Owners of medium gardens want the whole lawn kept short, including the strip along walls and beds that robotic mowers usually leave for a hand trimmer. They don't want to bury a boundary wire, and many of their lawns are steep. We need a battery robotic lawn mower that finds its own way, trims its own edges and charges itself on a dock.

The mower lives outdoors in sun and rain and is hosed clean. Children and pets may come near it, so it must stop when it is pressed, lifted or blocked. One adult carries it and sets the cutting height without tools. The dock takes its power from our existing outdoor mains adapter, which gives 21 V DC at 3 A through a two-pole M12 plug.

| Need | Target or limit |
|---|---|
| Lawn covered once, charging included | 2,000 m² within 12 h |
| Steepest slope | 60% |
| Mowing time per charge | 2 h |
| Electrical system | 18 V nominal, 45 W mean draw |
| Cutting height, main area | at least 25 to 50 mm |
| Uncut strip beside a wall | 20 mm at most |
| Mower, length × width × height | 750 × 480 × 310 mm at most |
| Space with the mower docked | 900 × 550 × 330 mm at most |
| Mower mass | 13.5 kg at most |
| Water protection | IPX5 |
| Safety | IEC 60335-2-107; a 12 mm test finger must not reach any blade within 70 mm of the mower's side from below |
| Yearly volume | 30,000 |
| Factory cost, mower and dock | €420 at most |

## Design

**What the slope, the lawn and the battery ask**

I plan for a 12 kg mower. A 60% slope is 31°, so the climb takes 12 × 9.81 × 0.515 = 61 N, plus about 10 N of rolling drag. At 0.6 m/s with a 220 mm cut and 10% overlap, it mows 0.22 × 0.9 × 0.6 × 3,600 = 428 m²/h. The full lawn then needs 4.7 h of mowing and two recharges. Two hours at 45 W take 90 Wh, or 5 Ah at 18 V. Ten 18650 cells of 2.5 Ah would hold just that when new and full, but the diode in the charging path keeps the pack just below full. I take ten cells of 3.0 Ah: 18 V, 6 Ah, in the same space but at a higher price. A pack of fifteen cells would give more reserve, but five more cells add cost and mass.

**Three driven wheels**

Two driven front wheels with free castors behind would be cheapest. With the mass centre about 125 mm up and a 360 mm wheelbase, the slope moves 0.515 × 125/360 = 18% of the weight off the front wheels, just when they need grip. Four driven wheels would grip, but they scrub the turf in turns and add a drive. I choose two 220 mm front wheels and one steered, driven wheel on the centre line behind.

The front motors alone have the torque for the climb: 71 N × 0.11 m / 2 = 3.9 N m each, against 4.5 N m rated from a 36 mm gearmotor. The rear hub motor adds 1.3/0.0525 = 25 N.

A light castor under each rear corner props the mower on side slopes. It floats on its stem, and its 16 mm drop also tells the controller that the tail has been lifted.

**Keeping wheel loads off the gearboxes**

The two front gearmotors lie back to back in a split PA6-GF30 housing. Each wheel has its own 12 mm shaft in two 6001 bearings, 30 mm apart. If one wheel lands with the whole 118 N, 31 mm outside the outer bearing, that bearing sees about 240 N, a tenth of its static rating. A 3 mm spring pin joins motor and wheel shaft. At 8 N m peak it carries 1.0 kN in each of two shear planes, against 3.2 kN.

The steering stem is hollow, so that the hub motor's lead runs down its middle. Its 6804 bearings stand 48 mm apart. Turning on the spot takes about 60 N × 0.8 × 20 mm = 1 N m. The steering motor gives 2.2 N m through a 4:1 gear pair.

**A level disc at every height**

A 50 W motor turns the main disc directly at 2,900 rpm. Three blades pivot freely and swing back from a stone.

A single 100 mm arm would tilt the disc 11.5° at the lowest cut, or 22 mm at the blade tips. Two stacked links make a parallelogram and keep it level. A finger on the motor carrier rests on a helical cam, so the disc can also ride up over a bump. A knob turns the cam through 300° and clicks at nine heights, from 20 to 60 mm. A motor could do this, but the cost target rules it out.

**Reaching the wall**

One centred disc wide enough to trim both edges would sweep about 440 mm, twice the cut and roughly twice the power. Instead, a small two-blade disc sits on the right. It sweeps 96 mm about a point 170 mm off centre and so reaches 218 mm. The guard's face is at 234 mm, which leaves 16 mm of grass.

Its height is fixed at 50 mm, as a second linkage would cost too much. A comb with 8.5 mm slots lies under its blades: grass enters and a 12 mm finger does not.

**One dry box under an open skin**

Sealing the outer shell would mean a long joint past wheels, cameras and lid. I seal an ABS tub and cover instead. Sixteen screws squeeze a 3.8 mm silicone seal to 3.0 mm. O-rings and lip seals close the shafts, and a membrane lets the box breathe. Two die-cast heat sinks carry the motor drivers' heat through the deck.

Magnets outside work switches inside, so bumper, castors and stop button need no holes. Pressing the stop button lifts two magnets; losing either one drops the drive relay.

The bumper switches after 2.5 mm of its 12 mm travel, then meets a foam buffer.

**Meeting the dock**

Charging pads in the floor would collect mud and wet clippings. I put the contacts under two arms on the dock's tower, where sprung bronze leaves press on two fins in the mower's nose. The 30 mm wide leaves forgive a sideways error. Eight holes in the dock plate take ground pegs.

**What 30,000 a year allows**

Moulds pay at this volume. ASA takes the sun on shell and panel, PP takes knocks on skirt, guard and bumper, and PA6-GF30 carries loads in discs, links and housings. These shapes need draft, even walls and few slides. Flat plates and brackets are stamped from galvanised steel, and the fork from stainless. Shafts are turned. One link moulding serves twice, one hub serves both discs, and one blade serves all five places.

Motors, battery, bearings, shaft seals, cameras, antenna, computer module and connectors are bought.

**Leads, assembly and service**

The shell's leads and the edge motor's plug into four sealed sockets outside the tub, so the tub is shut before the shell goes on. The main cutter's lead has slack for its travel. A peg and slot limit the steering to protect the lead in its stem.

Axle, steering and cutter are built as units and fitted to the tub. Electronics and cover follow, then battery, shell, skirt, bumper, wheels and edge cutter. Discs, blades and comb come last. The battery comes out through a bottom hatch with four screws.

**Check against the brief**

- 2,000 m² in 12 h: met on paper at about 10 h, with 4.7 h of mowing and two recharges of 2.0 h, each plus the final taper; time lost in turns is to be tested.
- 60% slope: met for torque, 3.9 of 4.5 N m, but grip stays open. On 101 N of wheel load, 71 N needs a grip of 0.70. With about 60 N on it, the rear wheel must push 42 N, so its 25 N motor must grow; grip on wet grass is to be tested.
- 2 h at 18 V and 45 W: met on paper by a new pack only. A full pack gives 18 × 6/45 = 2.4 h. The diode drops about 0.4 V, which leaves each of the five cells in series 0.08 V short, or about a tenth of its charge: 2.4 × 0.9 = 2.2 h from a new pack. Age may take another 7% before the time falls below 2 h, but cells often lose 20%, which leaves 1.7 h. Cells of 3.5 Ah and a transistor for the diode must bring it to 2.8 × 0.8 = 2.2 h. The 45 W isn't shown until all loads are added up. Both are to be tested by mowing until the pack is empty.
- Cutting height: met, 20 to 60 mm.
- Strip at a wall: met, 16 mm with the guard against the wall, on the right side only; steering within the 4 mm left over is to be tested.
- Mower size: met, about 680 × 433 × 280 mm over guard and wheel hub.
- Docked space: met, about 813 × 482 × 295 mm.
- Mass: 12 kg by estimate against 13.5 kg; the pieces' masses must still be added up.
- IPX5: to be tested. The dock's board lies behind unsealed joints and must be potted first.
- Safety: not met for a blow at full speed, as the bumper's buffer takes 1.2 of 2.2 J. The standard's own tests are still to be done, as are those of stopping when pressed, lifted or blocked. The comb's 8.5 mm slots are narrower than the finger.
- Adapter: met for plug and current; 6 Ah at 3 A takes 2.0 h, plus the final taper.
- Volume: moulding and stamping suit it; cycle and assembly times are to be worked out.
- Cost: not costed; every piece must be priced before release. The hand knob, fixed edge height, three drives and shared pieces serve it.

Weak spots, of which I accept only the second:

- The edge stays at 50 mm when the lawn is cut shorter. The buyer must say if that will do; otherwise it needs a height setting.
- A 12 mm strip between the two discs waits for the next lap.
- The buffer takes 1.2 J, but at full speed the mower carries 12 × 0.6²/2 = 2.2 J. The controller therefore slows it to 0.45 m/s near any obstacle that the cameras see, which leaves 1.2 J. They can miss a child, so before release foam and bumper travel must grow until they take all 2.2 J, with the blow measured at 0.6 m/s. At the same force the foam's stroke must grow from 9 mm to about 9 × 2.2/1.2 = 16.5 mm, and the bumper's travel from 12 to about 20 mm. To stay clear of the tyres the bumper must then sit further forward, and the dock must make room for it; both length limits allow this. Three things have to be worked out together: the bumper's rear arms, which at full travel stop only 2.5 mm from the axle housing; the magnets that must stay under their lift switches in a bump; and the place of the dock's tower and contacts. The model doesn't have this change yet.
- The lift switch should let go after about 11 mm of castor drop. That is an estimate still to be tested.

design.py (build123d, millimetres) builds the pieces and their assembly, and ends with product, the parts list, where each made piece names the folder of its shop programs. Its other words: bodies: what moves as one, the first standing still; joins: how the copies of a body hold; joints: a tree, each at 0 in the pose drawn; stops: copies that meet at the end of a range; loops: pins that close a linkage; couples: gears, screws, belts and cables; followers: pushed along until they touch; springs: their two ends; cables: drawn only; order: each copy with the way it comes from, and how far; show: about six seconds of the product at work; bends: pressed aside as the other moves; yearly: how many are made in a year; spec: the ratings, loads, sizes and flows of such a product; turn: leaves its place by turning; drives: what moves each axis; tools: tool points with their payload. Part 1 of 4:

FILE: design.py
"""Three-wheel-drive robotic lawn mower with edge cutter, nose first on its charging dock.
x runs forward, y to the left, z up; the origin lies on the lawn under the front axle."""
import math
from functools import cache

from build123d import *


# ---------------------------------------------------------------- general
SHELL_WALL, WALL = 3.2, 2.5  # shell, smaller covers
GUARD_WALL = 3  # skirt, edge guard and bumper
BOX_WALL = 3  # tub and cover
DRAFT, CORE_DRAFT = 1, 0.6
LAND = 6.5  # of a moulded bore that guides or grips
GAP = 0.3  # seam between mouldings
TRACK_Z = 16  # the dock's track, on which the mower stands
WHEEL_R = 110
AXLE_Z = TRACK_Z + WHEEL_R
FLOOR_Z = 135  # underside of the tub; skirt and guard are screwed against it
BIG, MID, SMALL = 4.2, 3.5, 2.9  # thread-forming screws
PILOT = {BIG: 3.3, MID: 2.8, SMALL: 2.3}
BOSS = {BIG: 8.6, MID: 7.2, SMALL: 6}
CLEAR = {BIG: 4.6, MID: 3.9, SMALL: 3.3}

# ---------------------------------------------------------------- shell
SHELL_Z = 136  # lower edge
SHELL_PLAN = [(205, 0, 330), (166, 166, 85), (-120, 186, 500), (-410, 138, 112), (-462, 0, 165)]  # x, y, radius
SHELL_BANDS = [(110, -0.6, 0), (153, 0.3, 0.3), (170, 2.5, 0.8), (204, 4, 2), (212, 4.6, 7), (305, 9, 19)]  # height, inset, more at the tail
# x, crown height, upper crease (y, z), side crease (y, z), rise of the top panel
ROOF = [(-460, 260, 91, 248, 109, 231, 1), (-400, 275, 99, 262, 122, 241, 1), (-345, 285, 105, 270, 139, 241, 1), (-280, 291, 111, 274, 155, 237, 1),
        (-200, 293, 115, 274, 169, 230, 2), (-115, 286, 115, 266, 181, 222, 4), (-25, 269, 112, 249, 181, 208, 6), (55, 244, 105, 226, 178, 190, 7),
        (110, 222, 98, 206, 170, 172, 7), (165, 189, 90, 176, 150, 150, 7), (215, 146, 84, 136, 134, 116, 7)]
ARCH_AT, ARCH_R, ARCH_Y = (4, 123), 120, 189
ARCH_CREST = [(-128, 178, 100), (-126, 178, 146), (-109, 177, 188), (-84, 172, 225), (-45, 169, 249), (7, 168, 256), (53, 168, 245), (101, 168, 218),
              (135, 168, 184), (150, 168, 146), (154, 168, 100)]
ARCH_ROOT = [(-240, 100), (-232, 165), (-200, 228), (-135, 258), (-62, 258), (4, 243), (52, 227), (102, 205), (140, 177), (163, 143), (172, 100)]
ARCH_ROOT_Y = 95
NOSE_EDGE = [(60, SHELL_Z), (61, 126), (126, 126), (144, 139, 20), (176, 157, 20), (240, 157)]
PANEL_PLAN = [(128, 0, 190), (114, 81, 24), (-130, 104, 1800), (-380, 84, 36), (-400, 0, 150)]
BED = 2.7  # the top panel lies this deep in the shell
TAIL_NOTCH = [(104, 60, 0), (104, 128, 0), (76, 170, 22), (0, 177, 300)]  # y, z, radius
TAIL_NICK = [(55, 130), (69, 130), (62, 157)]  # one on each side of the tail panel
NOSE_FIELD, RELIEF = [(136, 50, 3), (131, 83, 5), (154, 106, 5), (176, 97, 8), (189, 50, 3)], 0.6  # sunk round each charging fin
TRIM = [(66, 221, 3), (87, 235, 3), (123, 219, 1.5), (135, 223, 1.2), (100, 246, 60), (62, 257, 120)]
TRIM_BED = 1  # the trim is bonded in a recess
TRIM_GROOVE = [(62, 249), (99, 239), (124, 224), (127, 225), (100, 242), (62, 253)]
RAIN_AT, RAIN_Z, RAIN_PITCH = (-235, -107), 272, 14
BLOCK_X, BLOCK_TOP, BLOCK_BLEND = (-214, -150), 169, 3  # the hood over the edge motor, in its notch of the shell
FIN_Y, FIN_T, FIN_FOOT_Z, FIN_SCREW = 62, 1.5, 164, (156, 11)
FIN_TOP, FIN_FOOT, FIN_NECK_Z = [(180, 185), (166, 191), (146, 195)], (20, 18), 169
SHELL_SCREWS = [(-262, 124, 246), (-140, 124, 243), (90, 123, 196)]  # x, y, height of the seat
DRIVER_HOLE = 9  # in the decks of skirt and guard, under the shell's screws
PANEL_SCREWS = [(-345, 50, 270), (-110, 86, 262), (85, 71, 212)]
# ---------------------------------------------------------------- top panel, lid, stop button, pod
LID_PLAN = [(-275, 57, 14), (-190, 66, 400), (-71, 66, 2), (-71, 38, 3), (-87, 30, 4)]
STOP_PLAN = [(-68.5, 65, 2.6), (-37, 59, 14), (-33, 0, 200)]
STOP_HUMP = [(-78, 27, 4), (-68, 34, 4), (-45, 34, 4)]
CONSOLE_PLAN = [(-282, 59, 12), (-190, 67.5, 400), (-69, 67, 100), (-35, 60.5, 15), (-31, 0, 200)]  # opening for lid and button
CONSOLE_Z = 252  # the cover's top, under the lid
LID_AXIS, LID_LUG_Y, LID_OPEN = (-269, 283), 40, 96
LID_REST, LID_REST_Z = (-84, 55), 268
STOP_AXIS, STOP_LUG_Y, STOP_RIM_Z = (-100, 265), 42, 269  # the pivot lies under the lid, behind the whole face
STOP_SPRING_X, STOP_HEEL_X, STOP_TRAVEL = -59, -40, 6
STOP_ARM_T, STOP_MAGNET, STOP_MAGNET_Z = 2.4, (-136, 43.7), CONSOLE_Z + 1.2  # a press lifts both magnets off the cover
PANEL_ROUND, LID_ROUND = 2, 1.2
POD_PLAN = [(33, 52, 2), (47, 69, 5), (109, 66, 16), (124, 0, 130)]
POD_BRIM_Z, POD_TOP = 262, 273
CAP_PLAN = [(8, 50, 12), (69, 47, 11)]
CAP_TOP = 275
HOOD_SCREW, CAP_SCREW, CAMERA_SCREW = (84, 51, 249), (54, 34, 258), (81, 25, 259)
POD_LEAD = (74, 0)  # where the pod's cables go down
# ---------------------------------------------------------------- skirt, guard, bumper
SKIRT_PLAN = [(-60, 192, 0), (-431, 190, 115), (-470, 0, 260)]
SKIRT_Z, SKIRT_TOP, GRIP_Z = 63, 127, 99
SKIRT_SCREWS = [(-378, -59), (-378, 59), (-300, -84), (-300, 84), (-136, 84)]
GUARD_Y, GUARD_Z, GUARD_LIP_Z = -234, 72, 64
GUARD_PLAN = [(-330, -40, 0), (-330, -199, 9), (-308, GUARD_Y, 16), (-66, GUARD_Y, 16), (-31, -195, 9), (-122, -195, 3), (-122, -40, 0)]
GUARD_GROOVES = [101 + 4.4 * k for k in range(5)]
GUARD_NOTCH = (-244, -181)
GUARD_SCREWS = [(-277, -94), (-205, -94), (-136, -94)]
GUARD_RIBS = [(-285, -236), (-269, -236), (-254, -236), (-217, -236), (-193, -147), (-149, -236)]  # x, outer end
BASE_Z, BASE_SEAT_Z = 82, 121.5  # the edge cutter's floor
BASE_SCREWS = [(-288, -212), (-92, -213), (-228, -170), (-138, -170)]
COMB_X, COMB_Y, COMB_Z, COMB_T, COMB_LEAN = (-254, -130), (-227, -119), 57.5, 3, 10  # a basket under the edge blades
COMB_SLOT, COMB_PITCH, COMB_SLOTS = 8.5, 12.5, 8  # grass passes, a 12 mm test finger does not
COMB_SCREWS = [(-261, -213), (-261, -160), (-123, -213)]
BUMPER_PLAN = [(225, 0, 300), (180, 180, 75), (20, 194, 0)]
BUMPER_Z, BUMPER_TOP, BUMPER_RIDGE_Z, BUMPER_END, BUMPER_TRAVEL = 79, FLOOR_Z - 0.4, 153, 125, 12
BUMPER_PAD, BUMPER_PAD_Z = [(128, 168, 0), (130, 181, 0), (135, 186, 2), (147, 184.5, 2), (154, 175, 0), (154, 168, 0)], (117, 124)
BUMPER_POSTS, BUMPER_PLAY, BUMPER_WASHER = [(56, 93), (104, 84)], 1.4, (16, 1.2)  # the play lets it rock when a corner is hit
BUMPER_PIVOT_X, BUMPER_TIP = 113, 2.2  # a hand that lifts the nose tips it so many degrees about the tub's edge
BUMPER_RIBS_Y, BUMPER_TAIL_X = (74, 103.5), 46
BUMPER_SPRING_Y, BUMPER_SPRING_L = 36, 34
BUFFER, BUFFER_Z, BUFFER_GAP = (44, 20, 20), 118, 3  # takes 1.2 J at 250 N over the rest of the travel
BUMPER_MAGNET, BUMP_SENSOR = (82, 93), (86, 93)  # 2.5 mm of travel take the magnet out of the switch's reach
NOSE_MAGNET, NOSE_BAR, NOSE_SENSOR = (58, 79), (20, 5, 3), (52, 79)  # the bar stays under its switch in a bump, and sinks 2.3 mm in a lift
# ---------------------------------------------------------------- front wheels
WHEEL_Y, TYRE_W = 169, 44
RIM_R, RIM_T, TREAD_R, LUGS, SPOKES = 96, 3.5, 100, 28, 5
TYRE_SQUASH = 0.2  # under the mower's weight
SPOKE_TURN = 8  # of the first spoke above level
POCKET_FLOOR = [(32, -3.5), (79, -6), (69, -36), (45, -19), (31, -11)]
POCKET_MOUTH = [(28, -2.4), (88, -4), (65, -56), (38, -32), (25.5, -14)]
WEB_Z, HOOK_R, HOOK_TURN = (2, 5), 71, -13
HUB_NIP = 0.1  # the nut squeezes the hub so much, then seats on the shaft
# ---------------------------------------------------------------- dock
PLATE_PLAN = [(348, 153, 36), (76, 241, 150), (-414, 238, 62), (-414, 16, 12), (-378, 10, 5)]
PLATE_WALL, PLATE_RIM, PLATE_RAMP_X, PLATFORM_Z = 2.8, 12, -348, 30
PLATE_BANKS = [(-430, 238, 3, PLATE_RIM, 30), (66, 241, 3, PLATE_RIM, 30), (200, 201, 19, PLATFORM_Z, 14), (365, 147, 19, PLATFORM_Z, 14)]  # x, y, edge, top, width
FIELD_PLAN = [(190, 121, 6), (88, 185, 80), (-298, 177, 30)]
PAD_H, PAD_PITCH = 1.4, 22
STUD_PITCH, STUD_H = 14.5, 4
PEG_HOLES = [(-370, 88, 10.5), (-227, 200, 13.5), (45, 203, 13.5), (326, 78, PLATFORM_Z + 0.5)]  # x, y, height of the rim
TOWER_X, TOWER_LEAN = 228, 8
TOWER_PLAN = [(301, 112, 20), (216, 133, 12), (207, 124, 4), (166, 121, 20)]
HOOD_TOP, HOOD_FALL, HOOD_ROUND, HOOD_SINK = (178, 267), 20, 3, 3
HOOD_PANEL = [(8, 103, 8), (96, 94, 12)]  # along the hood's slope
FOOT_PLAN, FOOT_Z, FOOT_BLEND = [(223, 120, 0), (223, 161, 12), (313, 139, 12), (300, 100, 0)], 41, 15
FOOT_SCREWS = [(239, 146), (296, 132)]
FRONT_TOP, FRONT_SCREW = 237, (244, 108)
ARM_Y, ARM_W, ARM_SCREW = 63, 64, (21, 177)
CONTACT_T, CONTACT_W, CONTACT_Z, CONTACT_RISE = 0.5, 30, 186, 32
CONTACT_FREE = 7  # preload: the leaf is formed so many degrees further down than it sits on the docked fin
DOCK_BOARD, DOCK_BOARD_AT = (100, 60), (244, 110)
SOCKET_Z = 58

# ---------------------------------------------------------------- tub and cover
TUB_NOSE = 127
TUB_PLAN = [(TUB_NOSE, 66, 12), (94, 104, 25), (-362, 104, 30), (-410, 40, 30)]
RIM_Z, DECK_Z, DECK_X = 186, 162, (-105, 36)
WELL_X, WELL_Y, WELL_Z = (-268, -95), 45, 196  # room for cutter and cam
BAY_X, BAY_Y, BAY_Z = (37, TUB_NOSE), 69, 97
COVER_SIDE = [(-430, CONSOLE_Z), (-32, CONSOLE_Z), (15, 225), (66, 199), (150, 199)]
COVER_SCREWS = [(137, 35), (68, 114), (-20, 114), (-108, 114), (-200, 114), (-290, 114), (-394, 78), (-420, 18)]
BATTERY, BATTERY_AT = (72, 98, 44), (81.5, 0, 100)
HATCH_SCREWS, STRAP_SCREW, STRAP_Z = [(52, 59.5), (111, 59.5)], (74, 79), 147
SINK_AT, SINK, SINK_SCREW = (-68, 75), (64, 46), 26
BOARD_AT, BOARD, BOARD_T = (-23, 0, 177), (130, 170), 1.6
BOARD_SCREWS = [(-80, 36), (-30, 78), (26, 66), (26, 20)]
KEYPAD_AT, KEYPAD, KEYPAD_SCREWS, KEYPAD_PLUG = (-143, 0, 240.5), (94, 100), [(-184, 42), (-102, 24)], (-108, 0)
SWITCH_AT, SWITCH, SWITCH_HOLE, SWITCH_TILT = (-208, -50), (21, 15, 2), (19.4, 13), 10  # the main switch, under the lid
KEYS, KEY_D, FILM_T = [(-172, y) for y in (-27, -9, 9, 27)], 14, 0.2
DISPLAY_AT, DISPLAY = (-130, 0), (22, 52)
MODULE_AT, MODULE = (-215, 75, 148), (84, 42, 20)
TUB_BUSH, BUSH_HOLE = (-118, 24, WELL_Z + BOX_WALL), 20  # a motor's plug passes the hole before the slit bush goes in
EDGE_SOCKET, NOSE_SOCKETS_Y, NOSE_SOCKET_Z, SOCKET_HOLE = (-235, -84), {"Antenna": -25, "Harness": 0, "Camera": 25}, 158, 12.3
VENT_AT, GASKET_T, GASKET_GAP = (-330, 30), 2, 1.35
# ---------------------------------------------------------------- front drive, measured from the middle along the axle
MOTOR_Y, MOTOR_D, MOTOR_L, MOTOR_PCD = 96, 36, 86, 28
SHAFT_Y, SHAFT_D, SHAFT_FLATS = 101, 12, 9
BEARING_Y, SEAL_Y, HOUSING_END = (104, 134), 144, 153
HUB_Y, SHAFT_END, WHEEL_WASHER_T = (156, 176), 189, 2
CROSS_PIN_Y, CROSS_PIN_D = 116.5, 3  # 2 kN at peak torque, against 6.3 kN in double shear
NECK_D, NECK_BORE = 24, 20  # passes one motor's plug beside the other's lead
NECK_CORD, NECK_COLLAR_Z = 3, 173  # the O-ring's cord; a collar stiffens the deck over it
AXLE_SCREWS, AXLE_POST = [(26.5, 22), (23, 138)], (26.5, 86)
AXLE_CORD = [(11, 146), (17.4, 146), (17.4, 110), (26.4, 101), (26.4, 93.5), (21.3, 88.4)]  # from one shaft seal to the other, inside the screws
# ---------------------------------------------------------------- steering and rear wheel
STEER_X, REAR_R, REAR_W, HUB_MOTOR_D = -360, 52.5, 46, 85
REAR_Z = TRACK_Z + REAR_R
FORK_T, FORK_Y, FORK_Z, FORK_W, REAR_AXLE_END = 3, 36, 141, 32, 49
FORK_CLIPS_Z, FORK_CLIP_HOLE = (92, 114), 5  # hold the motor's lead against the leg
DOME_R, DOME_Z = 41.5, 152
STEM_SEAL_Z, STEM_BEARING_Z, STEM_CLIP_Z, STEM_TOP = 146, (155, 203), 226, 230
GEAR_MODULE, GEAR_TEETH, PINION_TEETH, GEAR_Z, GEAR_W = 1.25, 64, 16, 217, 8
GEAR_CENTRES, PINION_TURN, STEER_PLATE_Z, STEER_RANGE = GEAR_MODULE * (GEAR_TEETH + PINION_TEETH) / 2, 45, 210, 90
STEER_POSTS, STEER_EARS, STEER_POST_R, STEER_SENSOR_TURN, EAR_T = (105, 225, 345), (45, 165, 285), 31, 285, 5
CASTOR_AT, CASTOR_R, CASTOR_TRAIL, CASTOR_SIDE = (-328, 121), 40, 20, 24
CASTOR_BOSS_Z, CASTOR_KNEE, CASTOR_LIFT, CASTOR_DROP = (FLOOR_Z - GUARD_WALL, 176), 110, 14, 16
CASTOR_BUSH, BUSH_NIP, CASTOR_MAGNET = (10, 15, 1), 0.1, (18, 10)  # seat, flange and its height; press fit; diameter and length
CASTOR_NUT_Z = CASTOR_BOSS_Z[1] + CASTOR_BUSH[2] + CASTOR_DROP
CASTOR_TOP = CASTOR_NUT_Z + 11
# ---------------------------------------------------------------- cutters; heights hold with level links, at a cut of 40 mm
CUT_HEIGHTS, CUT_FLOAT = (20, 40, 60), 6
DISC_X, CUT_WIDTH, BLADE_Z = -178, 220, TRACK_Z + CUT_HEIGHTS[1]
BLADE, BLADE_EYE = (35, 18, 0.6), 9
EDGE_AT, EDGE_WIDTH, EDGE_BLADE_Z, EDGE_MOTOR_Z = (-192, -170), 96, TRACK_Z + 50, 93.5  # the edge cut is fixed at 50 mm
CUTTER_Z, CARRIER_TOP, CARRIER_R, COLUMN_R = 90, 142, 30.5, 34
COLUMNS = (50, 135, 225, 310)
HUB_DROP, CUTTER_SHAFT_L, HUB_PCD = 21.5, 21.4, 21  # from the motor's face to the disc, and to the shaft's end
LINK_X, LINK_L, LINK_Z, LINK_Y = -44, 100, (104, 129), 26.4
CAM_X, CAM_R, CAM_Z, CAM_RIM_Z, CAM_TURN = -236, 23.5, 110, 136, 300
KNOB_Z, KNOB_TOP, KNOB_R, DETENT_R, CLICKS = CONSOLE_Z + 0.6, 274, 29, 25, 9
CAM_SHAFT_Z, CAM_CLIP_Z, CAM_BOSS_Z, CAM_RINGS_Z = (113, 268), 175, 186, (202.5, 249)
KNOB_STOP = 10  # half the angle of the stop behind the knob
# ---------------------------------------------------------------- bought units and plugs
CUTTER_MOTOR, EDGE_MOTOR, STEER_MOTOR = (50, 48), (36, 36), (28, 53)  # diameter, length
HALL, ANTENNA_AT, ANTENNA = (10, 6, 3), (47, 0), (25, 25, 7)
LIFT_SENSOR_Z = CASTOR_TOP + CASTOR_MAGNET[1] + CASTOR_LIFT  # level with the upper pole of the risen magnet; it lets go before the drop ends
TERMINAL_T, TERMINAL_L = 0.75, 15
MOTOR_LEAD, REAR_LEAD, BATTERY_LEAD = 5, 4.5, 6  # phases of 0.5 and 0.34 mm2 with five signal cores; six cores of 0.75 mm2
COUPLING_AT, COUPLING = (-242, -28), (11, 40)  # the rear motor's slim plug, which passes the steering stem
ELBOW_AT, ELBOW_ARM = 19, 16  # of an angled plug: from the wall to its bend, and on to its lead
BATTERY_PLUG, BATTERY_PLUG_H = (104, -36), 8
PLUGS = {"left drive": (-58, 47), "right drive": (-58, -47), "cutter": (-77, 47), "edge": (-77, -47), "rear": (-14, -47), "steering": (-8, 50), "module": (-70, 22),
         "keypad": (-72, -16), "rain": (-46, -30), "right lift": (-33, -30), "left lift": (-33, 34), "centre mark": (-59, -30),
         "battery": (34, -42), "charge": (35.5, 25), "main switch": (14, 24), "right bump": (36, -77), "left bump": (36, 77), "right nose": (36, -62), "left nose": (36, 60)}  # on the main board
DOCK_PLUGS = {"supply": (0, -18), "contacts": (0, 18)}
PLUG_H = 6


# ================================================================ shapes that the mouldings are built from
ALONG_X = Plane.YZ  # sketches in y and z
ALONG_Y = Plane.XZ  # sketches in x and z; its height runs towards -y
SIDES = (-1, 1)  # right, left


def slope(degrees):
    return math.tan(math.radians(degrees))


def polar(r, degrees, at=(0, 0)):
    return at[0] + r * math.cos(math.radians(degrees)), at[1] + r * math.sin(math.radians(degrees))


def both(half, across=1):
    """Corners of one side, followed by their mirror images."""
    return half + [(*p[:across], -p[across], *p[across + 1:]) for p in reversed(half) if p[across]]


def rect(x0, x1, y0, y1, r=0):
    return [(x0, y0, r), (x1, y0, r), (x1, y1, r), (x0, y1, r)]


def outline(corners, inset=0.0, z=0.0):
    """A closed outline through corners (x, y, radius), drawn inset."""
    if sum(a[0] * b[1] - a[1] * b[0] for a, b in zip(corners, corners[1:] + corners[:1])) < 0:
        corners = corners[::-1]
    points, bends = [Vector(c[0], c[1], z) for c in corners], []
    for k, p in enumerate(points):
        a, b = (p - points[k - 1]).normalized(), (points[(k + 1) % len(points)] - p).normalized()
        turn = math.atan2(a.cross(b).Z, a.dot(b))
        inward = Vector(-(a + b).Y, (a + b).X).normalized()
        p, r = p + inward * (inset / math.cos(turn / 2)), corners[k][2] if len(corners[k]) > 2 else 0
        r = max(r - inset * math.copysign(1, turn), 0.4) if r and abs(turn) > 1e-4 else 0
        reach = r * math.tan(abs(turn) / 2)
        bends.append((p - a * reach, p + inward * math.copysign(r / math.cos(turn / 2) - r, turn), p + b * reach, r))
    edges = []
    for k, (start, middle, end, r) in enumerate(bends):
        edges += [Edge.make_three_point_arc(start, middle, end)] if r else []
        edges.append(Edge.make_line(end, bends[(k + 1) % len(bends)][0]))
    return Wire(edges)


def ruled(sections):
    """A straight loft whose flat sides are true planes."""
    sides = []
    for side in Solid.make_loft(sections, True).faces():
        flat = side.geom_type == GeomType.BSPLINE and side.is_planar
        sides.append(Face(Wire.make_polygon([side.position_at(u, v) for u, v in ((0, 0), (1, 0), (1, 1), (0, 1))])) if flat else side)
    return Solid(Shell(sides))


def stack(corners, *levels, on=Plane.XY):
    """A solid through one outline at several levels (height, inset)."""
    return ruled([on * outline(corners, inset, z) for z, inset in levels])


def block(corners, z0, z1, inset=0.0, draft=DRAFT, on=Plane.XY):
    """A drafted prism that narrows from z0 to z1."""
    if not draft:
        return Solid.extrude(Face(on * outline(corners, inset, z0)), on.z_dir * (z1 - z0))
    return stack(corners, (z0, inset), (z1, inset + abs(z1 - z0) * slope(draft)), on=on)


def slab(profile, y0=-300, y1=300, inset=0.0):
    """A side view (x, z, radius), drawn out from y0 to y1."""
    return block(profile, -y0, -y1, inset, 0, ALONG_Y)


def cuboid(x0, x1, y0, y1, z0, z1):
    return Solid.make_box(abs(x1 - x0), abs(y1 - y0), abs(z1 - z0), Plane((min(x0, x1), min(y0, y1), min(z0, z1))))


def turned(profile, at=(0, 0), on=Plane.XY):
    """A solid of revolution from corners (radius, height)."""
    return on * (Pos(*at) * Solid.revolve(Face(Plane.XZ * outline(profile)), 360, Axis.Z))


def post(at, z0, z1, d, draft=DRAFT, on=Plane.XY):
    """A round post from its root z0 to its tip z1, where it is d across."""
    return turned([(0, z0), (d / 2 + abs(z1 - z0) * slope(draft), z0), (d / 2, z1), (0, z1)], at[:2], on)


def pin(at, z0, z1, d, on=Plane.XY):
    return post(at, z0, z1, d, 0, on)


def rod_y(at, y0, y1, d):
    """A cylinder along y through (x, z)."""
    return pin(at, -y0, -y1, d, ALONG_Y)


def rib(a, b, z0, z1, thick=1.4):
    """A rib from a to b that rises from its root z0 to its crest z1."""
    on = Plane((a[0], a[1], 0), (b[0] - a[0], b[1] - a[1], 0))
    return block(rect(0, math.dist(a[:2], b[:2]), -thick / 2, thick / 2), z1, z0, 0, -0.6, on)


def gusset(a, b, root, high, low, thick=1.4):
    """A rib whose crest falls from high at a to low at b."""
    on, long = Plane((a[0], a[1], 0), (b[0] - a[0], b[1] - a[1], 0)), math.dist(a[:2], b[:2])
    return rib(a, b, root, high, thick) & on * slab([(-1, root), (long + 1, root), (long + 1, low), (-1, high)], -5, 5)


def pilot(at, mouth, end, size, on=Plane.XY):
    """The cored hole for a thread-forming screw, with its lead-in."""
    way, r = math.copysign(1, end - mouth), PILOT[size] / 2
    taper = abs(end - mouth) / 2 * slope(CORE_DRAFT)
    return turned([(0, mouth - way), (r + 0.5, mouth - way), (r + 0.5, mouth), (r + taper, mouth + way * 0.6), (r - taper, end), (0, end)], at[:2], on)


def boss(at, root, tip, size, on=Plane.XY):
    return post(at, root, tip, BOSS[size], 0.6, on)


def insert_hole(at, mouth, depth):
    """For an M4 heat-set insert that goes in from below."""
    return pin(at, mouth - 1, mouth + LAND, 5) + pin(at, mouth, mouth + depth, 4.4)


def sector(at, r0, r1, start, end, z0, z1):
    face = Face(Plane.XZ * outline(rect(r0, r1, z0, z1)))
    return Pos(*at) * Rot(0, 0, start) * Solid.revolve(face, end - start, Axis.Z)


def flatted(z0, z1, d, flat, sides=1, draft=0):
    """A round pin or hole with one flat or two, flat from its axis; with draft, its sizes hold at z1."""
    return post((0, 0), z0, z1, d, draft) & block(rect(-flat if sides == 2 else -d, flat, -d, d), z1, z0, 0, -draft)


def cored(at, mouth, end, d):
    """A cored bore that ends in a straight land."""
    knee = end - math.copysign(LAND, end - mouth)
    return turned([(0, mouth), (d / 2 + abs(knee - mouth) * slope(CORE_DRAFT), mouth), (d / 2, knee), (d / 2, end), (0, end)], at[:2])


def hexagon(flats, at=(0, 0)):
    return [polar(flats / math.sqrt(3), 60 * k, at) for k in range(6)]


def lug(axis, root, y0, y1, r=3.8):
    """An upright eye round an axis (x, z) along y."""
    way, spread = math.copysign(1, axis[1] - root), r + abs(axis[1] - root) * slope(3)
    tip = axis[1] + way * r
    side = slab([(axis[0] - spread, root), (axis[0] + spread, root), (axis[0] + r - 0.2, tip, r - 0.1), (axis[0] - r + 0.2, tip, r - 0.1)], min(y0, y1) - 1, max(y0, y1) + 1)
    return side & block(rect(axis[0] - 20, axis[0] + 20, min(y0, y1), max(y0, y1)), tip, root, 0, -0.5)


def height(solid, at):
    """Where the top of a solid lies over a point of the plan."""
    return max(p.Z for p, _ in solid.find_intersection_points(Axis((at[0], at[1], 0), (0, 0, 1))))


def rounded(solid, r, above=0.5):
    """The solid with the rim of its upward faces rounded."""
    up = [f for f in solid.faces() if f.normal_at().Z > above]
    rim = [e for f in up for e in f.edges() if sum(e.is_same(other) for g in up for other in g.edges()) == 1]
    return solid.solid().fillet(r, rim)


def blended(solid, r):
    """The solid with a fillet round the foot of what stands on its deck."""
    deck = next(f for f in solid.faces().filter_by(Plane.XY) if f.inner_wires())
    return solid.solid().fillet(r, deck.inner_wires()[0].edges())


def pairs(*points):
    """Each point on the right and on the left."""
    return [(p[0], side * p[1], *p[2:]) for p in points for side in (-1, 1)]


def four(x, y):
    return pairs((x, y), (-x, y))


def around(at, size, r=0):
    return rect(at[0] - size[0] / 2, at[0] + size[0] / 2, at[1] - size[1] / 2, at[1] + size[1] / 2, r)


# ================================================================ the skin; depth is how far a surface lies under the outside
@cache
def roof(depth=0.0, panel=False):
    """Crown and shoulders; for the top panel, the crown alone with its rise."""
    sections = []
    for k, (x, top, y1, z1, y2, z2, rise) in enumerate(ROOF):
        before, after = ROOF[max(k - 1, 0)], ROOF[min(k + 1, len(ROOF) - 1)]
        fall, side = (after[1] - before[1]) / (after[0] - before[0]), (z1 - z2) / (y2 - y1)
        under = lambda across: depth * math.hypot(1, fall, across) - rise * panel
        crown, crease, shoulder = Vector(x, 0, top - under(0)), Vector(x, y1, z1 - under(0.35 if panel else 0.52)), Vector(x, y2, z2 - under(side))
        edge = Vector(x, 205, shoulder.Z - (205 - y2) * (side + 0.0012 * (205 - y1)))
        foot = Vector(x, y1 if panel else 205, 30)
        other = lambda p: Vector(p.X, -p.Y, p.Z)
        if panel:
            edges = [Edge.make_three_point_arc(other(crease), crown, crease), Edge.make_line(crease, foot), Edge.make_line(foot, other(foot)),
                     Edge.make_line(other(foot), other(crease))]
        else:
            edges = [Edge.make_three_point_arc(other(crease), crown, crease), Edge.make_three_point_arc(crease, shoulder, edge), Edge.make_line(edge, foot),
                     Edge.make_line(foot, other(foot)), Edge.make_line(other(foot), other(edge)),
                     Edge.make_three_point_arc(other(edge), other(shoulder), other(crease))]
        sections.append(Wire(edges))
    return Solid.make_loft(sections)


def crown(depth=0.0):
    return roof(depth, True)


@cache
def flanks(depth=0.0):
    plan = lambda tail: both([(x + tail * (x < -300) * (1 - y / 300), y, r) for x, y, r in SHELL_PLAN])
    return ruled([outline(plan(tail), inset + depth, z - depth * (z < 120)) for z, inset, tail in SHELL_BANDS])


@cache
def wheel_arch(depth=0.0):
    """The left arch: a lip round the wheel, a crest, and a flank that runs into the shoulder."""
    def sunk(x, y, z, by):
        way = Vector(x - ARCH_AT[0], 0, max(z - ARCH_AT[1], 0)).normalized()
        return Vector(x, y, z - depth * (z <= 100)) - way * by

    lip = [polar(ARCH_R + 4, 190 - 20 * k, ARCH_AT) for k in range(len(ARCH_CREST))]
    loops = [[sunk(x, 0, z if 0 < k < len(lip) - 1 else 100, depth * 0.4) for k, (x, z) in enumerate(lip)],
             [sunk(x, y - depth * 0.5, z, depth * 1.05) for x, y, z in ARCH_CREST], [sunk(x, ARCH_ROOT_Y - depth, z, depth * 1.1) for x, z in ARCH_ROOT]]
    loops[0] = [Vector(p.X, ARCH_Y - depth - (p.Z - SHELL_Z) * slope(DRAFT), p.Z) for p in loops[0]]
    return Solid.make_loft([Wire([Edge.make_spline(p, parameters=list(range(len(p)))), Edge.make_line(p[-1], p[0])]) for p in loops], True)


def panel_walls(depth=0.0, draft=0.6):
    """The top panel's outline; with negative draft, that of its bed."""
    return stack(both(PANEL_PLAN), (190, depth - 70 * slope(draft)), (310, depth + 50 * slope(draft)))


@cache
def shell_body(depth=0.0):
    bed = panel_walls(-1.4 - depth, -0.6) - roof(BED + depth)
    return (flanks(depth) & roof(depth)).fuse(wheel_arch(depth), wheel_arch(depth).mirror(Plane.XZ)) - bed


def tail_notch(inset=0.0, draft=0):
    return block(both(TAIL_NOTCH, 0), -385, -500, inset - 30 * slope(draft), draft, ALONG_X)


def trim_shape(corners, inset=0.0):
    """Widens towards the tail."""
    return block(corners, -470, -335, inset - 0.5, CORE_DRAFT, ALONG_X)


def trim_window(inset=0.0):
    return trim_shape(both(TRIM, 0), inset)


def under_shell(more=0.0):
    """What lies below the shell's edge: its hem, the wheel openings and the notches."""
    hem = slab([(-520, SHELL_Z), *NOSE_EDGE, (240, 40), (-520, 40)], inset=-more)
    notch = block(rect(BLOCK_X[0] - 3, BLOCK_X[1] + 3, 100, BLOCK_TOP + 3, 11), 150, 260, -more, 0, ALONG_Y)
    return hem.fuse(*[rod_y(ARCH_AT, side * 140, side * 290, 2 * (ARCH_R + more)) for side in SIDES], notch, tail_notch(-more))


def console_window(inset=0.0):
    return block(rect(-288, -24, -73, 73, 18), 235, 310, inset, 0)


def fin_slots(more=0.0):
    return [cuboid(FIN_TOP[-1][0] - 0.4 - more, FIN_TOP[0][0] + 0.4 + more, y - 1.1 - more, y + 1.1 + more, 165, 210) for y in (-FIN_Y, FIN_Y)]


FIN_SCREWS = [(FIN_SCREW[0], y + FIN_SCREW[1]) for y in (-FIN_Y, FIN_Y)]
RAIN_PINS = [(RAIN_AT[0] + side * RAIN_PITCH / 2, RAIN_AT[1]) for side in SIDES]


def make_shell():
    rain = around(RAIN_AT, (29, 13), 6.2)
    with BuildPart() as room:
        add(shell_body(SHELL_WALL))
        add([boss(p, p[2] + 35, p[2], BIG) for p in pairs(*SHELL_SCREWS)], mode=Mode.SUBTRACT)
        add([boss(p, 205, FIN_FOOT_Z + FIN_T, MID) for p in FIN_SCREWS], mode=Mode.SUBTRACT)
        add([post(p, p[2] + 25, p[2] - WALL, 13.4) for p in pairs(*PANEL_SCREWS)] + [block(rain, RAIN_Z - WALL, RAIN_Z + 15, -2.2, -3)], mode=Mode.SUBTRACT)
    with BuildPart() as shell:
        add(shell_body())
        add(flanks(-1.8) & tail_notch(-10))  # brow over the tail panel
        add(room.part, mode=Mode.SUBTRACT)
        dish = block(rain, RAIN_Z, RAIN_Z + 15, 0, -3) - rib((RAIN_AT[0], RAIN_AT[1] - 9), (RAIN_AT[0], RAIN_AT[1] + 9), RAIN_Z - 1, RAIN_Z + 3)
        add([block([(x, side * y, r) for x, y, r in NOSE_FIELD], 140, 220, 0, -DRAFT) - roof(RELIEF) for side in SIDES], mode=Mode.SUBTRACT)
        add([under_shell(), trim_window() - flanks(TRIM_BED), console_window(), dish, *fin_slots(), pin(POD_LEAD, 215, 260, 22), *[pin(p, RAIN_Z - 5, RAIN_Z + 1, 3.2) for p in RAIN_PINS],
             *[pilot(p, p[2], height(shell_body(), p) - 3.2, BIG) for p in pairs(*SHELL_SCREWS)],
             *[pilot(p, FIN_FOOT_Z + FIN_T, height(roof(), p) - 3.5, MID) for p in FIN_SCREWS],
             *[post(p, p[2] + 25, p[2], 8.4) + pin(p, p[2] - 4, p[2] + 1, CLEAR[MID]) for p in pairs(*PANEL_SCREWS)]], mode=Mode.SUBTRACT)
    return shell.part


def make_tail_trim():
    teeth = [[(y - 8, 235.5 - way * 8), (y + 8, 235.5 - way * 8), (y, 235.5 + way * 8)] for y, way in zip(range(-50, 51, 10), SIDES * 6)]
    with BuildPart() as trim:
        add(trim_window(GAP) & flanks(-TRIM_BED))
        add(flanks(TRIM_BED - 0.05), mode=Mode.SUBTRACT)
        add([trim_shape(both(TRIM_GROOVE, 0), -0.3) - flanks(-0.3), *[trim_shape(tooth, 0.3) - flanks(-0.3) for tooth in teeth]], mode=Mode.SUBTRACT)  # groove and relief
    return trim.part


def make_tail_panel():
    with BuildPart() as panel:
        add(tail_notch(GAP, CORE_DRAFT) & flanks())
        add(tail_notch(-7, CORE_DRAFT) & flanks(SHELL_WALL + 0.05))  # bonding flange
        add([flanks(SHELL_WALL + 1.2), slab([(-500, 0), (-500, SHELL_Z + 1), (-380, SHELL_Z - 0.4), (-380, 0)])], mode=Mode.SUBTRACT)
        add([block([(side * y, z) for y, z in TAIL_NICK], -420, -470, 0.5, -CORE_DRAFT, ALONG_X) - flanks(RELIEF) for side in SIDES], mode=Mode.SUBTRACT)
    return panel.part


def console_opening(inset=0.0):
    return block(both(CONSOLE_PLAN), CONSOLE_Z + 8, 310, inset + 0.2, -0.6)


def make_top_panel():
    turrets = pairs(HOOD_SCREW, CAP_SCREW)
    with BuildPart() as room:
        add((panel_walls(WALL) & crown(WALL)).fuse(*[post(p, 215, p[2] - WALL, 7.6) for p in turrets]))
        add([boss(p, p[2] + 30, p[2], MID) for p in pairs(*PANEL_SCREWS)], mode=Mode.SUBTRACT)
    with BuildPart() as panel:
        add(rounded(panel_walls() & crown(), PANEL_ROUND))
        add([post(p, 222, p[2], 12) for p in turrets])  # seats of the pod
        add(room.part, mode=Mode.SUBTRACT)
        add(roof(BED - GAP) - panel_walls(WALL + 1), mode=Mode.SUBTRACT)
        add(block(both(CONSOLE_PLAN), CONSOLE_Z + 8, 310, -1.5, -0.6) & crown(1))  # collar
        add([console_opening(), pin(POD_LEAD, 225, 260, 18), *[pin(p, p[2] - 4, p[2] + 1, CLEAR[MID]) for p in turrets],
             *[pilot(p, p[2], height(crown(), p) - 2.5, MID) for p in pairs(*PANEL_SCREWS)]], mode=Mode.SUBTRACT)
    return panel.part


def make_lid():
    with BuildPart() as room:
        add(crown(WALL))
        add([lug(LID_AXIS, 292, side * (LID_LUG_Y + 0.5), side * (LID_LUG_Y + 4)) for side in SIDES], mode=Mode.SUBTRACT)  # hinge
        add([post(p, 290, LID_REST_Z, 9) for p in pairs(LID_REST)], mode=Mode.SUBTRACT)  # catch
    with BuildPart() as lid:
        add(rounded(block(both(LID_PLAN), 262, 300, -0.3) & crown(), LID_ROUND))
        add(room.part, mode=Mode.SUBTRACT)
        add(rod_y(LID_AXIS, -50, 50, 3.2), mode=Mode.SUBTRACT)
        add([pin(p, LID_REST_Z - 1, LID_REST_Z + 3, 6.1) + post(p, LID_REST_Z, height(crown(), p) - WALL, 4.3, CORE_DRAFT) for p in pairs(LID_REST)], mode=Mode.SUBTRACT)
    return lid.part


def stop_body(depth=0.0):
    hump = block(both(STOP_HUMP), STOP_RIM_Z - 0.5 - depth, 300, depth, 5) & slab([(-95, 250), (-95, 291), (-74, 289), (-40, 275), (-40, 250)], inset=depth)
    face = block(both(STOP_PLAN), STOP_RIM_Z - 0.5 - depth, 300, depth) & crown(depth - 1.5)
    return face + hump if depth else rounded(face, LID_ROUND) + rounded(hump, LID_ROUND)


def make_stop_button():
    """Two arms reach back under the lid to the pivot; their tails rest on the cover and carry the magnets."""
    (tail, arm_y), root, heel, top = STOP_MAGNET, STOP_PLAN[0][0] + 1, CONSOLE_Z + STOP_TRAVEL, STOP_RIM_Z + 5
    with BuildPart() as room:
        add(stop_body(2) + cuboid(-100, -20, -80, 80, 240, STOP_RIM_Z))
        add([post((STOP_SPRING_X, 0), 292, STOP_RIM_Z, 8.6), *[rib((root - 1, y), (STOP_HEEL_X, y), 285, heel, 1.2) for y in (-arm_y, arm_y)]], mode=Mode.SUBTRACT)
    with BuildPart() as button:
        add(stop_body())
        add(cuboid(root - 0.5, STOP_HEEL_X + 1, -50, 50, 245, STOP_RIM_Z))
        add(room.part, mode=Mode.SUBTRACT)
        for at in pairs(STOP_MAGNET):
            add(stack(rect(tail, root, at[1] - STOP_ARM_T / 2, at[1] + STOP_ARM_T / 2), (heel, 0.12), (STOP_RIM_Z, 0), (top, 0.06)))
            add(turned([(0, CONSOLE_Z), (4.6, CONSOLE_Z), (4.9, STOP_RIM_Z), (4.8, top), (0, top)], at))
            add(post(at, top + 1, STOP_MAGNET_Z, 6.1, CORE_DRAFT), mode=Mode.SUBTRACT)
        add([rod_y(STOP_AXIS, -50, 50, 3.2),
             pin((STOP_SPRING_X, 0), STOP_RIM_Z - 1, STOP_RIM_Z + 2, 6.8) + post((STOP_SPRING_X, 0), STOP_RIM_Z, 280, 4.2, CORE_DRAFT)], mode=Mode.SUBTRACT)
    return button.part


def pod_body(depth=0.0):
    top = slab([(20, 200), (20, POD_TOP + 2), (70, POD_TOP, 200), (135, POD_TOP - 9), (135, 200)], inset=depth)
    return stack(both(POD_PLAN), (215, depth - 1), (POD_BRIM_Z - depth / 3, depth + 0.5), (POD_TOP + 4, depth * 1.4 + 15)) & top


def pod_window_zone(inset=0.0):
    return slab([(36, 205), (84, POD_BRIM_Z - 1, 8), (160, POD_BRIM_Z - 4), (160, 205)], inset=inset)


def cap_notch(inset=0.0):
    return block(both(CAP_PLAN), 235, 295, inset - 0.1, CORE_DRAFT)


def make_pod_hood():
    with BuildPart() as room:
        add(pod_body(2).fuse(pod_window_zone(), crown(-0.05)))
        add([boss(p, 280, p[2], size) for at, size in ((HOOD_SCREW, MID), (CAMERA_SCREW, SMALL)) for p in pairs(at)], mode=Mode.SUBTRACT)
    with BuildPart() as hood:
        add(pod_body())
        add(room.part, mode=Mode.SUBTRACT)
        add([cap_notch(), *[pilot(p, p[2], POD_TOP - 4.5, size) for at, size in ((HOOD_SCREW, MID), (CAMERA_SCREW, SMALL)) for p in pairs(at)]], mode=Mode.SUBTRACT)
    return hood.part


def pod_glass(depth=0.0):
    low = [(x - 16 * (x > 50), y, r) for x, y, r in both(POD_PLAN)]
    return ruled([outline(low, depth - 0.5, 212 - depth), outline(both(POD_PLAN), depth + 0.7, POD_BRIM_Z + depth)])


def make_pod_window():
    with BuildPart() as window:
        add(pod_glass() & pod_window_zone(0.05))
        add([pod_glass(2), crown(-0.05)], mode=Mode.SUBTRACT)
        add(slab([(80, POD_BRIM_Z - 1.5), (110, POD_BRIM_Z - 1.8), (110, POD_TOP), (80, POD_TOP)]), mode=Mode.SUBTRACT)  # relief for the gate mark
    return window.part


def cap_body(depth=0.0):
    back = slab([(0, 230), (0, CAP_TOP - 14), (23, CAP_TOP, 6), (80, CAP_TOP), (80, 230)], inset=depth)
    return stack(both(CAP_PLAN), (235, depth), (CAP_TOP - 6 - depth / 2, depth + 0.8), (CAP_TOP + 1, depth * 1.4 + 6)) & back


def lead_way():
    """For the antenna's lead."""
    return block(rect(62, 75, -7, 7), 230, 261, 0, 2)


def make_pod_cap():
    with BuildPart() as room:
        add(cap_body(2) + crown(-0.05))
        add([boss(p, 280, p[2], MID) for p in pairs(CAP_SCREW)], mode=Mode.SUBTRACT)
    with BuildPart() as cap:
        add(cap_body())
        add(room.part, mode=Mode.SUBTRACT)
        add([pilot(p, p[2], CAP_TOP - 2.2, MID) for p in pairs(CAP_SCREW)], mode=Mode.SUBTRACT)
        add(lead_way(), mode=Mode.SUBTRACT)
        add(block(rect(29, 61, -38, 38, 5), CAP_TOP + 1, CAP_TOP - 0.4, 0, 0), mode=Mode.SUBTRACT)  # badge recess
    return cap.part


def skirt_body(depth=0.0):
    notch = ruled([outline(rect(-490, -432, -62, 62, 6), -depth * 1.2, GRIP_Z - depth), outline(rect(-490, -428, -90, 90, 6), -depth * 1.2, 140 - depth)])
    grip = stack(both([(-436, 52, 5), (-450, 52, 5), (-461, 0, 140)]), (GRIP_Z - 4, depth - 1), (GRIP_Z + 7 - depth, depth + 3))
    return stack(both(SKIRT_PLAN), (SKIRT_Z - depth, depth), (SKIRT_TOP - depth * 0.7, depth + 2), (FLOOR_Z - depth, depth + 20)) - (notch - grip)


def skirt_opening(more=0.0):
    """The skirt ends at the left wheel and at the edge guard, and its deck leaves the cutter free."""
    return block([(-122, 250), (-122, 70), (-290, 70), (-290, -150), (-331, -150), (-331, -250), (0, -250), (0, 250)], FLOOR_Z + 5, 30, -more)


def skirt_hem(more=0.0):
    return block(both([(76, 30), (76, SKIRT_Z - 0.5), (46, SKIRT_Z + 8)], 0), -500, -440, -more, 0, ALONG_X)


def make_skirt():
    with BuildPart() as skirt:
        add(skirt_body())
        add(skirt_body(GUARD_WALL), mode=Mode.SUBTRACT)
        add([skirt_opening(), skirt_hem(), block(around((STEER_X, 0), (2 * REAR_R + 5, 2 * REAR_AXLE_END + 4), 30), 125, 140, 0, 0)], mode=Mode.SUBTRACT)
        for at in pairs(CASTOR_AT):  # each castor slides in two bushes
            (low, high), seat = CASTOR_BOSS_Z, CASTOR_BUSH[0] - BUSH_NIP
            add(post(at, FLOOR_Z - 1, high, CASTOR_BUSH[1] - 0.4, CORE_DRAFT))
            add([gusset(at, (at[0] + x, at[1] + math.copysign(y, at[1])), FLOOR_Z - 1, high - 4, FLOOR_Z + 4, 1.4) for x, y in ((-30, 0), (30, 0), (0, 22))])
            add([pin(at, low - 1, low + LAND, seat), pin(at, high + 1, high - LAND, seat), post(at, high, low + LAND - 0.1, 8.6, CORE_DRAFT)], mode=Mode.SUBTRACT)
        add([pin(p, 125, 140, CLEAR[BIG]) for p in SKIRT_SCREWS] + [pin(p, 125, 140, DRIVER_HOLE) for p in SHELL_SCREWS[:2]], mode=Mode.SUBTRACT)
    return skirt.part


def guard_body(depth=0.0):
    box = stack(GUARD_PLAN, (GUARD_Z - depth, depth), (122 - depth / 3, depth + 0.9), (FLOOR_Z - depth, depth + 7))
    hood = stack(rect(*BLOCK_X, -188, -146, 11), (125, depth), (BLOCK_TOP - 8 - depth / 3, depth + 0.7), (BLOCK_TOP - depth, depth + 6))
    return blended(box + hood, BLOCK_BLEND + depth)


def guard_opening(more=0.0):
    """The guard is open towards the main cutter and the castor."""
    inner = block([(-340, -150.5), (-289.5, -150.5), (-289.5, -70), (-100, -70), (-100, -20), (-340, -20)], 40, FLOOR_Z + 5, -more - 1.2, CORE_DRAFT)
    return inner + block(rect(-345, -105, -191, -30), 40, 121, -more - 0.6, CORE_DRAFT)

def make_edge_guard():
    with BuildPart() as room:
        add(guard_body(GUARD_WALL))
        add([boss(p, FLOOR_Z, BASE_SEAT_Z, BIG) for p in BASE_SCREWS], mode=Mode.SUBTRACT)
        add([rib((x, -60), (x, y), FLOOR_Z, BASE_SEAT_Z + 0.5, 2.2) for x, y in GUARD_RIBS], mode=Mode.SUBTRACT)
    with BuildPart() as guard:
        add(guard_body())
        add(room.part, mode=Mode.SUBTRACT)
        add(guard_opening(), mode=Mode.SUBTRACT)
        add([cuboid(-340, -20, -240, -227, z, z + 1.4) - block(GUARD_PLAN, 90, 130, 1.5, 0) for z in GUARD_GROOVES], mode=Mode.SUBTRACT)
        add([pilot(p, BASE_SEAT_Z, FLOOR_Z - 2, BIG) for p in BASE_SCREWS] + [pin(p, 125, 140, CLEAR[BIG]) for p in GUARD_SCREWS], mode=Mode.SUBTRACT)
        add(block(around(GUARD_NOTCH, (4, 9), 1.5), FLOOR_Z + 1, FLOOR_Z - 1.2), mode=Mode.SUBTRACT)
        add([pin(EDGE_SOCKET, 125, 140, 22), *[pin((x, -y), 125, 140, DRIVER_HOLE) for x, y, _ in SHELL_SCREWS[:2]]], mode=Mode.SUBTRACT)
    return guard.part


def bumper_body(depth=0.0):
    ridge = slab([(0, 40), (0, BUMPER_TOP), (162, BUMPER_TOP), (185, BUMPER_RIDGE_Z), (240, BUMPER_RIDGE_Z), (240, 40)], inset=depth)
    pads = [stack([(x, side * y, r) for x, y, r in BUMPER_PAD], (BUMPER_Z - depth, depth), (BUMPER_PAD_Z[0] - depth / 3, depth + 0.8), (BUMPER_PAD_Z[1] - depth, depth + 4.5)) for side in SIDES]
    return (stack(both(BUMPER_PLAN), (BUMPER_Z - depth, depth), (122 - depth / 3, depth + 1), (160, depth * 1.2 + 22)) & ridge).fuse(*pads)


def bumper_opening(more=0.0):
    """The bumper ends before the wheels; two arms reach back beside the battery bay."""
    plan = both([(TUB_NOSE + BUMPER_TRAVEL, BAY_Y + 3), (BUMPER_TAIL_X, BAY_Y + 3), (BUMPER_TAIL_X, 106), (BUMPER_END, 114), (BUMPER_END, 250), (-30, 250)])
    return block(plan, BUMPER_TOP + 1, 40, -more, CORE_DRAFT)


def nose_x(z):
    """Where the tub's front wall lies at this height."""
    return TUB_NOSE - (RIM_Z - z) * slope(DRAFT)


def washer_z(at):
    """The end of a bumper's post: its washer leaves the bumper room to tip."""
    return BUMPER_TOP - GUARD_WALL - round((BUMPER_PIVOT_X - at[0] + BUMPER_WASHER[0] / 2) * slope(BUMPER_TIP), 1)


BUMPER_SEAT_X = nose_x(BUMPER_TOP)


def make_bumper():
    low, seat = BUMPER_TOP - GUARD_WALL, BUMPER_SEAT_X + BUMPER_SPRING_L
    wall, foot = nose_x(BUFFER_Z) + BUFFER[2] + BUFFER_GAP + 1, BUFFER_Z - BUFFER[1] / 2 - 2
    with BuildPart() as bumper:
        add(bumper_body())
        add(bumper_body(GUARD_WALL), mode=Mode.SUBTRACT)
        add([rib((40, y), (230, y), 156, low - 20, 1.8) & bumper_body(1) for rib_y in BUMPER_RIBS_Y for y in (-rib_y, rib_y)])
        add(rib((wall, -27), (wall, 27), low + 1, foot, 2))  # meets the buffer
        add([gusset((wall, y), (230, y), 156, foot, foot + 10, 1.6) & bumper_body(1) for y in (-18, 0, 18)])
        add([block(around(p, NOSE_BAR), low + 1, low - 2, -2.4) for p in pairs(NOSE_MAGNET)])
        add(bumper_opening(), mode=Mode.SUBTRACT)
        for y in (-BUMPER_SPRING_Y, BUMPER_SPRING_Y):  # a spring lies in each window, on a tongue
            add(cuboid(TUB_NOSE, seat, y - 5.5, y + 5.5, low - 1, low + 4) - cuboid(TUB_NOSE + BUMPER_TRAVEL + 1, seat + 1, y - 3.2, y + 3.2, low - 2, low + 5), mode=Mode.SUBTRACT)
        with BuildSketch(Plane.XY.offset(low - 1)):
            with Locations([(x + BUMPER_TRAVEL / 2, y) for x, y in pairs(*BUMPER_POSTS)]):
                SlotOverall(BOSS[BIG] + BUMPER_TRAVEL + 0.1, BOSS[BIG] + BUMPER_PLAY)
        extrude(amount=GUARD_WALL + 2, mode=Mode.SUBTRACT)
        add([post(p, low + 1, low - 2, 10) for p in pairs(BUMPER_MAGNET)])
        add([pin(p, BUMPER_TOP - 3.2, BUMPER_TOP + 1, 5.9) for p in pairs(BUMPER_MAGNET)], mode=Mode.SUBTRACT)
        add([block(around(p, NOSE_BAR), BUMPER_TOP - 3.2, BUMPER_TOP + 1, 0.04, 0) for p in pairs(NOSE_MAGNET)], mode=Mode.SUBTRACT)
    return bumper.part


def make_charge_fin():
    """Stands through the nose; the foot is bent towards +y."""
    (front, _), (back, _) = FIN_TOP[0], FIN_TOP[-1]
    section = [(-FIN_T / 2, 200), (-FIN_T / 2, FIN_FOOT_Z, 2 * FIN_T), (FIN_FOOT[1], FIN_FOOT_Z), (FIN_FOOT[1], FIN_FOOT_Z + FIN_T), (FIN_T / 2, FIN_FOOT_Z + FIN_T, FIN_T), (FIN_T / 2, 200)]
    with BuildPart() as fin:
        add(block(section, back, front, 0, 0, ALONG_X))
        add(slab([(back, 160), (back + FIN_FOOT[0], 160), (back + FIN_FOOT[0], FIN_NECK_Z), (front, FIN_NECK_Z), *[(x, z, 1) for x, z in FIN_TOP]]), mode=Mode.INTERSECT)
        add(pin(FIN_SCREW, 160, 168, CLEAR[MID]), mode=Mode.SUBTRACT)
    return fin.part


# ================================================================ wheels, about their own axis, the outer side up
def tread(bore, band, tip, width, lugs, root, crest, turn):
    """A crowned band with two staggered rows of lugs that meet in its middle."""
    with BuildPart() as tyre:
        with BuildSketch(Plane.XZ):
            Polygon((bore - 0.3, -width / 2), (band - 0.4, -width / 2), (band + 0.4, 0), (band - 0.4, width / 2), (bore - 0.3, width / 2), (bore, 0), align=None)
        revolve(axis=Axis.Z)
        for side in SIDES:
            ends = ((band - 1.5, root, width / 2 - 0.3), (tip - crest ** 2 / tip / 8, crest, width / 2 - 3))
            section = lambda r, w, long, less: Wire.make_polygon([(r, -w / 2, 0), (r, w / 2, 0), (r - less, w / 2 - less, side * long), (r - less, less - w / 2, side * long)])
            lug_body = ruled([section(r, w, long, long * slope(DRAFT)) for r, w, long in ends])
            with PolarLocations(0, lugs, turn + 90 / lugs * (side - 1)):
                add(lug_body)
    return tyre.part


def make_tyre():
    return tread(RIM_R, TREAD_R, WHEEL_R + TYRE_SQUASH, TYRE_W, LUGS, 9, 4.8, -SPOKE_TURN)


def make_rear_tyre():
    return tread(HUB_MOTOR_D / 2 + 0.35, REAR_R - 5, REAR_R, REAR_W, 12, 10, 6, 0)


HOOKS = [HOOK_TURN + 360 / SPOKES * k for k in range(SPOKES)]


def make_wheel_rim():
    edge, inside, hub = TYRE_W / 2, RIM_R - RIM_T, [y - WHEEL_Y for y in HUB_Y]
    with BuildPart() as rim:
        with BuildSketch(Plane.XZ):
            Polygon((0, hub[0]), (9.4, hub[0]), (9.8, WEB_Z[0]), (inside - 0.4, WEB_Z[0]), (inside, -edge), (RIM_R - 0.3, -edge), (RIM_R, 0), (RIM_R - 0.3, edge), (RIM_R - 0.9, edge + 0.7),
                    (inside + 0.7, edge + 0.7), (inside, edge), (inside - 0.3, WEB_Z[1]), (9.6, WEB_Z[1]), (9.4, hub[1] + HUB_NIP), (0, hub[1] + HUB_NIP), align=None)
        revolve(axis=Axis.Z)
        with PolarLocations(0, 2 * SPOKES, HOOK_TURN + 90 / SPOKES):
            add(rib((9, 0), (inside + 0.5, 0), WEB_Z[0] + 1, -10, 1.8))
        add(flatted(hub[1] + 1, hub[0] - 0.1, SHAFT_D + 0.04, SHAFT_FLATS / 2 + 0.02, 2), mode=Mode.SUBTRACT)  # straight, so that it bears all along
        with PolarLocations(0, SPOKES, HOOK_TURN):
            add(cuboid(HOOK_R - 4, HOOK_R + 0.1, -3.3, 3.3, 0, 7), mode=Mode.SUBTRACT)
    return rim.part


def cover_body(depth=0.0):
    edge, r = TYRE_W / 2, RIM_R - RIM_T - 0.5
    disc = turned([(0, WEB_Z[1] - depth), (r - depth, WEB_Z[1] - depth), (r - 0.3 - depth, edge - 0.5 - depth), (28 - depth / 2, edge + 1.5 - depth),
                   (20 - depth / 2, edge + 6.5 - depth), (0, edge + 6.5 - depth)])
    pocket = ruled([outline(POCKET_FLOOR, -depth * 0.8, edge - 8 - depth), outline(POCKET_MOUTH, -depth * 0.8, edge + 2.5 - depth)])
    return disc.cut(*[Rot(0, 0, 360 / SPOKES * k) * pocket for k in range(SPOKES)])


def hook_window():
    """Over a hook's barb."""
    return block(rect(HOOK_R, HOOK_R + 2.2, -3.2, 3.2), WEB_Z[0] - 0.05, TYRE_W / 2 - 7, 0, -CORE_DRAFT)


def make_wheel_cover():
    edge = TYRE_W / 2
    hook = [(HOOK_R - 1.75, edge - 9), (HOOK_R - 1.5, -2.5), (HOOK_R - 0.5, -2.5), (HOOK_R + 0.7, WEB_Z[0] - 0.8), (HOOK_R + 0.7, WEB_Z[0] - 0.05), (HOOK_R, WEB_Z[0] - 0.05), (HOOK_R - (edge - 9 - WEB_Z[0] + 0.05) * slope(CORE_DRAFT), edge - 9)]
    with BuildPart() as cover:
        add(cover_body())
        add(cover_body(2), mode=Mode.SUBTRACT)
        with PolarLocations(0, SPOKES):
            add(block(rect(26, 90, -0.8, 2.6), edge - 1.2, edge + 3, 0, 8) & slab([(20, edge + 0.4), (95, edge - 2), (95, edge + 0.3), (20, edge + 2.7)]))  # spoke
        with PolarLocations(0, SPOKES, HOOK_TURN):
            add(slab(hook, -4, 4) & block(rect(0, 99, -3.1, 3.1), edge - 8, -3, 0, CORE_DRAFT))
            add([cuboid(35, 76, -1.7, 1.7, edge - 8.8, edge - 7), hook_window()], mode=Mode.SUBTRACT)
        add(pin((0, 0), edge + 5.9, edge + 8, 31) - pin((0, 0), edge + 5, edge + 9, 28), mode=Mode.SUBTRACT)  # ring round the badge
    return cover.part


def make_castor_wheel():
    with BuildPart() as wheel:
        with BuildSketch(Plane.XZ):
            add(Face(outline([(4.27, -12), (6.8, -12), (7, 1.5), (28, 1.5), (31, 10.5), (36.5, 10.5), (37.2, -13), (CASTOR_R - 0.2, -13), (CASTOR_R, 0), (CASTOR_R - 0.2, 13, 3), (29, 13, 1.5),
                              (26, 4), (4.1, 4)])))
        revolve(axis=Axis.Z)
    return wheel.part


CASTOR_PATH = [(0, 0, CASTOR_TOP), (0, 0, CASTOR_KNEE), (-6, CASTOR_SIDE, CASTOR_KNEE - 15), (-CASTOR_TRAIL, CASTOR_SIDE, TRACK_Z + CASTOR_R), (-CASTOR_TRAIL, -15, TRACK_Z + CASTOR_R)]
CASTOR_BEND = 10


def make_castor_leg():
    with BuildPart() as leg:
        with BuildLine():
            FilletPolyline(CASTOR_PATH, radius=CASTOR_BEND)
        with BuildSketch(Plane.XY.offset(CASTOR_TOP)):
            Circle(4)
        sweep()
    return leg.part


# ================================================================ dock
def plate_body(depth=0.0):
    banks = []
    for x, y, edge, top, wide in PLATE_BANKS:
        fall = (top - edge) / wide
        half = [(y + 6, -20), (y + 6, edge - 6 * fall - depth * math.hypot(1, fall)), (y - wide - depth * fall / 2, top - depth)]
        banks.append(ALONG_X * outline(both(half, 0), 0, x))
    ramp = slab([(-425, -30), (-425, 1.5), (PLATE_RAMP_X, PLATE_RIM), (-300, 40), (323, 40), (358, 12), (358, -30)], inset=depth)
    body = ruled(banks) & ramp & block(both(PLATE_PLAN), -depth, 45, depth)
    basin = block(both(FIELD_PLAN), PLATE_RIM + 0.2 - depth, 34, -1.2 - depth * 0.6, -30)
    field = block(both(FIELD_PLAN), 5 - depth, TRACK_Z - PAD_H - depth, depth - 0.3, 2)
    lane = block(rect(-376, -285, -34, 34, 4), 2 - depth, TRACK_Z - depth, depth, 5) & slab([(-384, -9), (-384, 7), (-364, TRACK_Z + 1), (-280, TRACK_Z + 1), (-280, -9)], inset=depth)
    return (body - basin).fuse(field, lane)


def studs():
    """Where the studs stand: on the ramp, and round the rear corners of the field."""
    ramp = lambda x: PLATE_RIM - max(PLATE_RAMP_X - x, 0) * (PLATE_RIM - 1.5) / (PLATE_RAMP_X + 425)
    spots = pairs(*[(PLATE_RAMP_X + i * STUD_PITCH, 210 - k * STUD_PITCH) for i in range(-3, 8) for k in range(15)])
    field = lambda x, y: math.hypot(min(x + 268, 0), max(abs(y) - 147, 0)) < 36
    free = lambda x, y: not field(x, y) and abs(y) > 40 and math.hypot(min(x + 352, 0), max(abs(y) - 176, 0)) < 48 and all(math.dist((x, y), p[:2]) > 19.5 for p in pairs(*PEG_HOLES))
    return [(x, y, ramp(x)) for x, y in spots if free(x, y)]
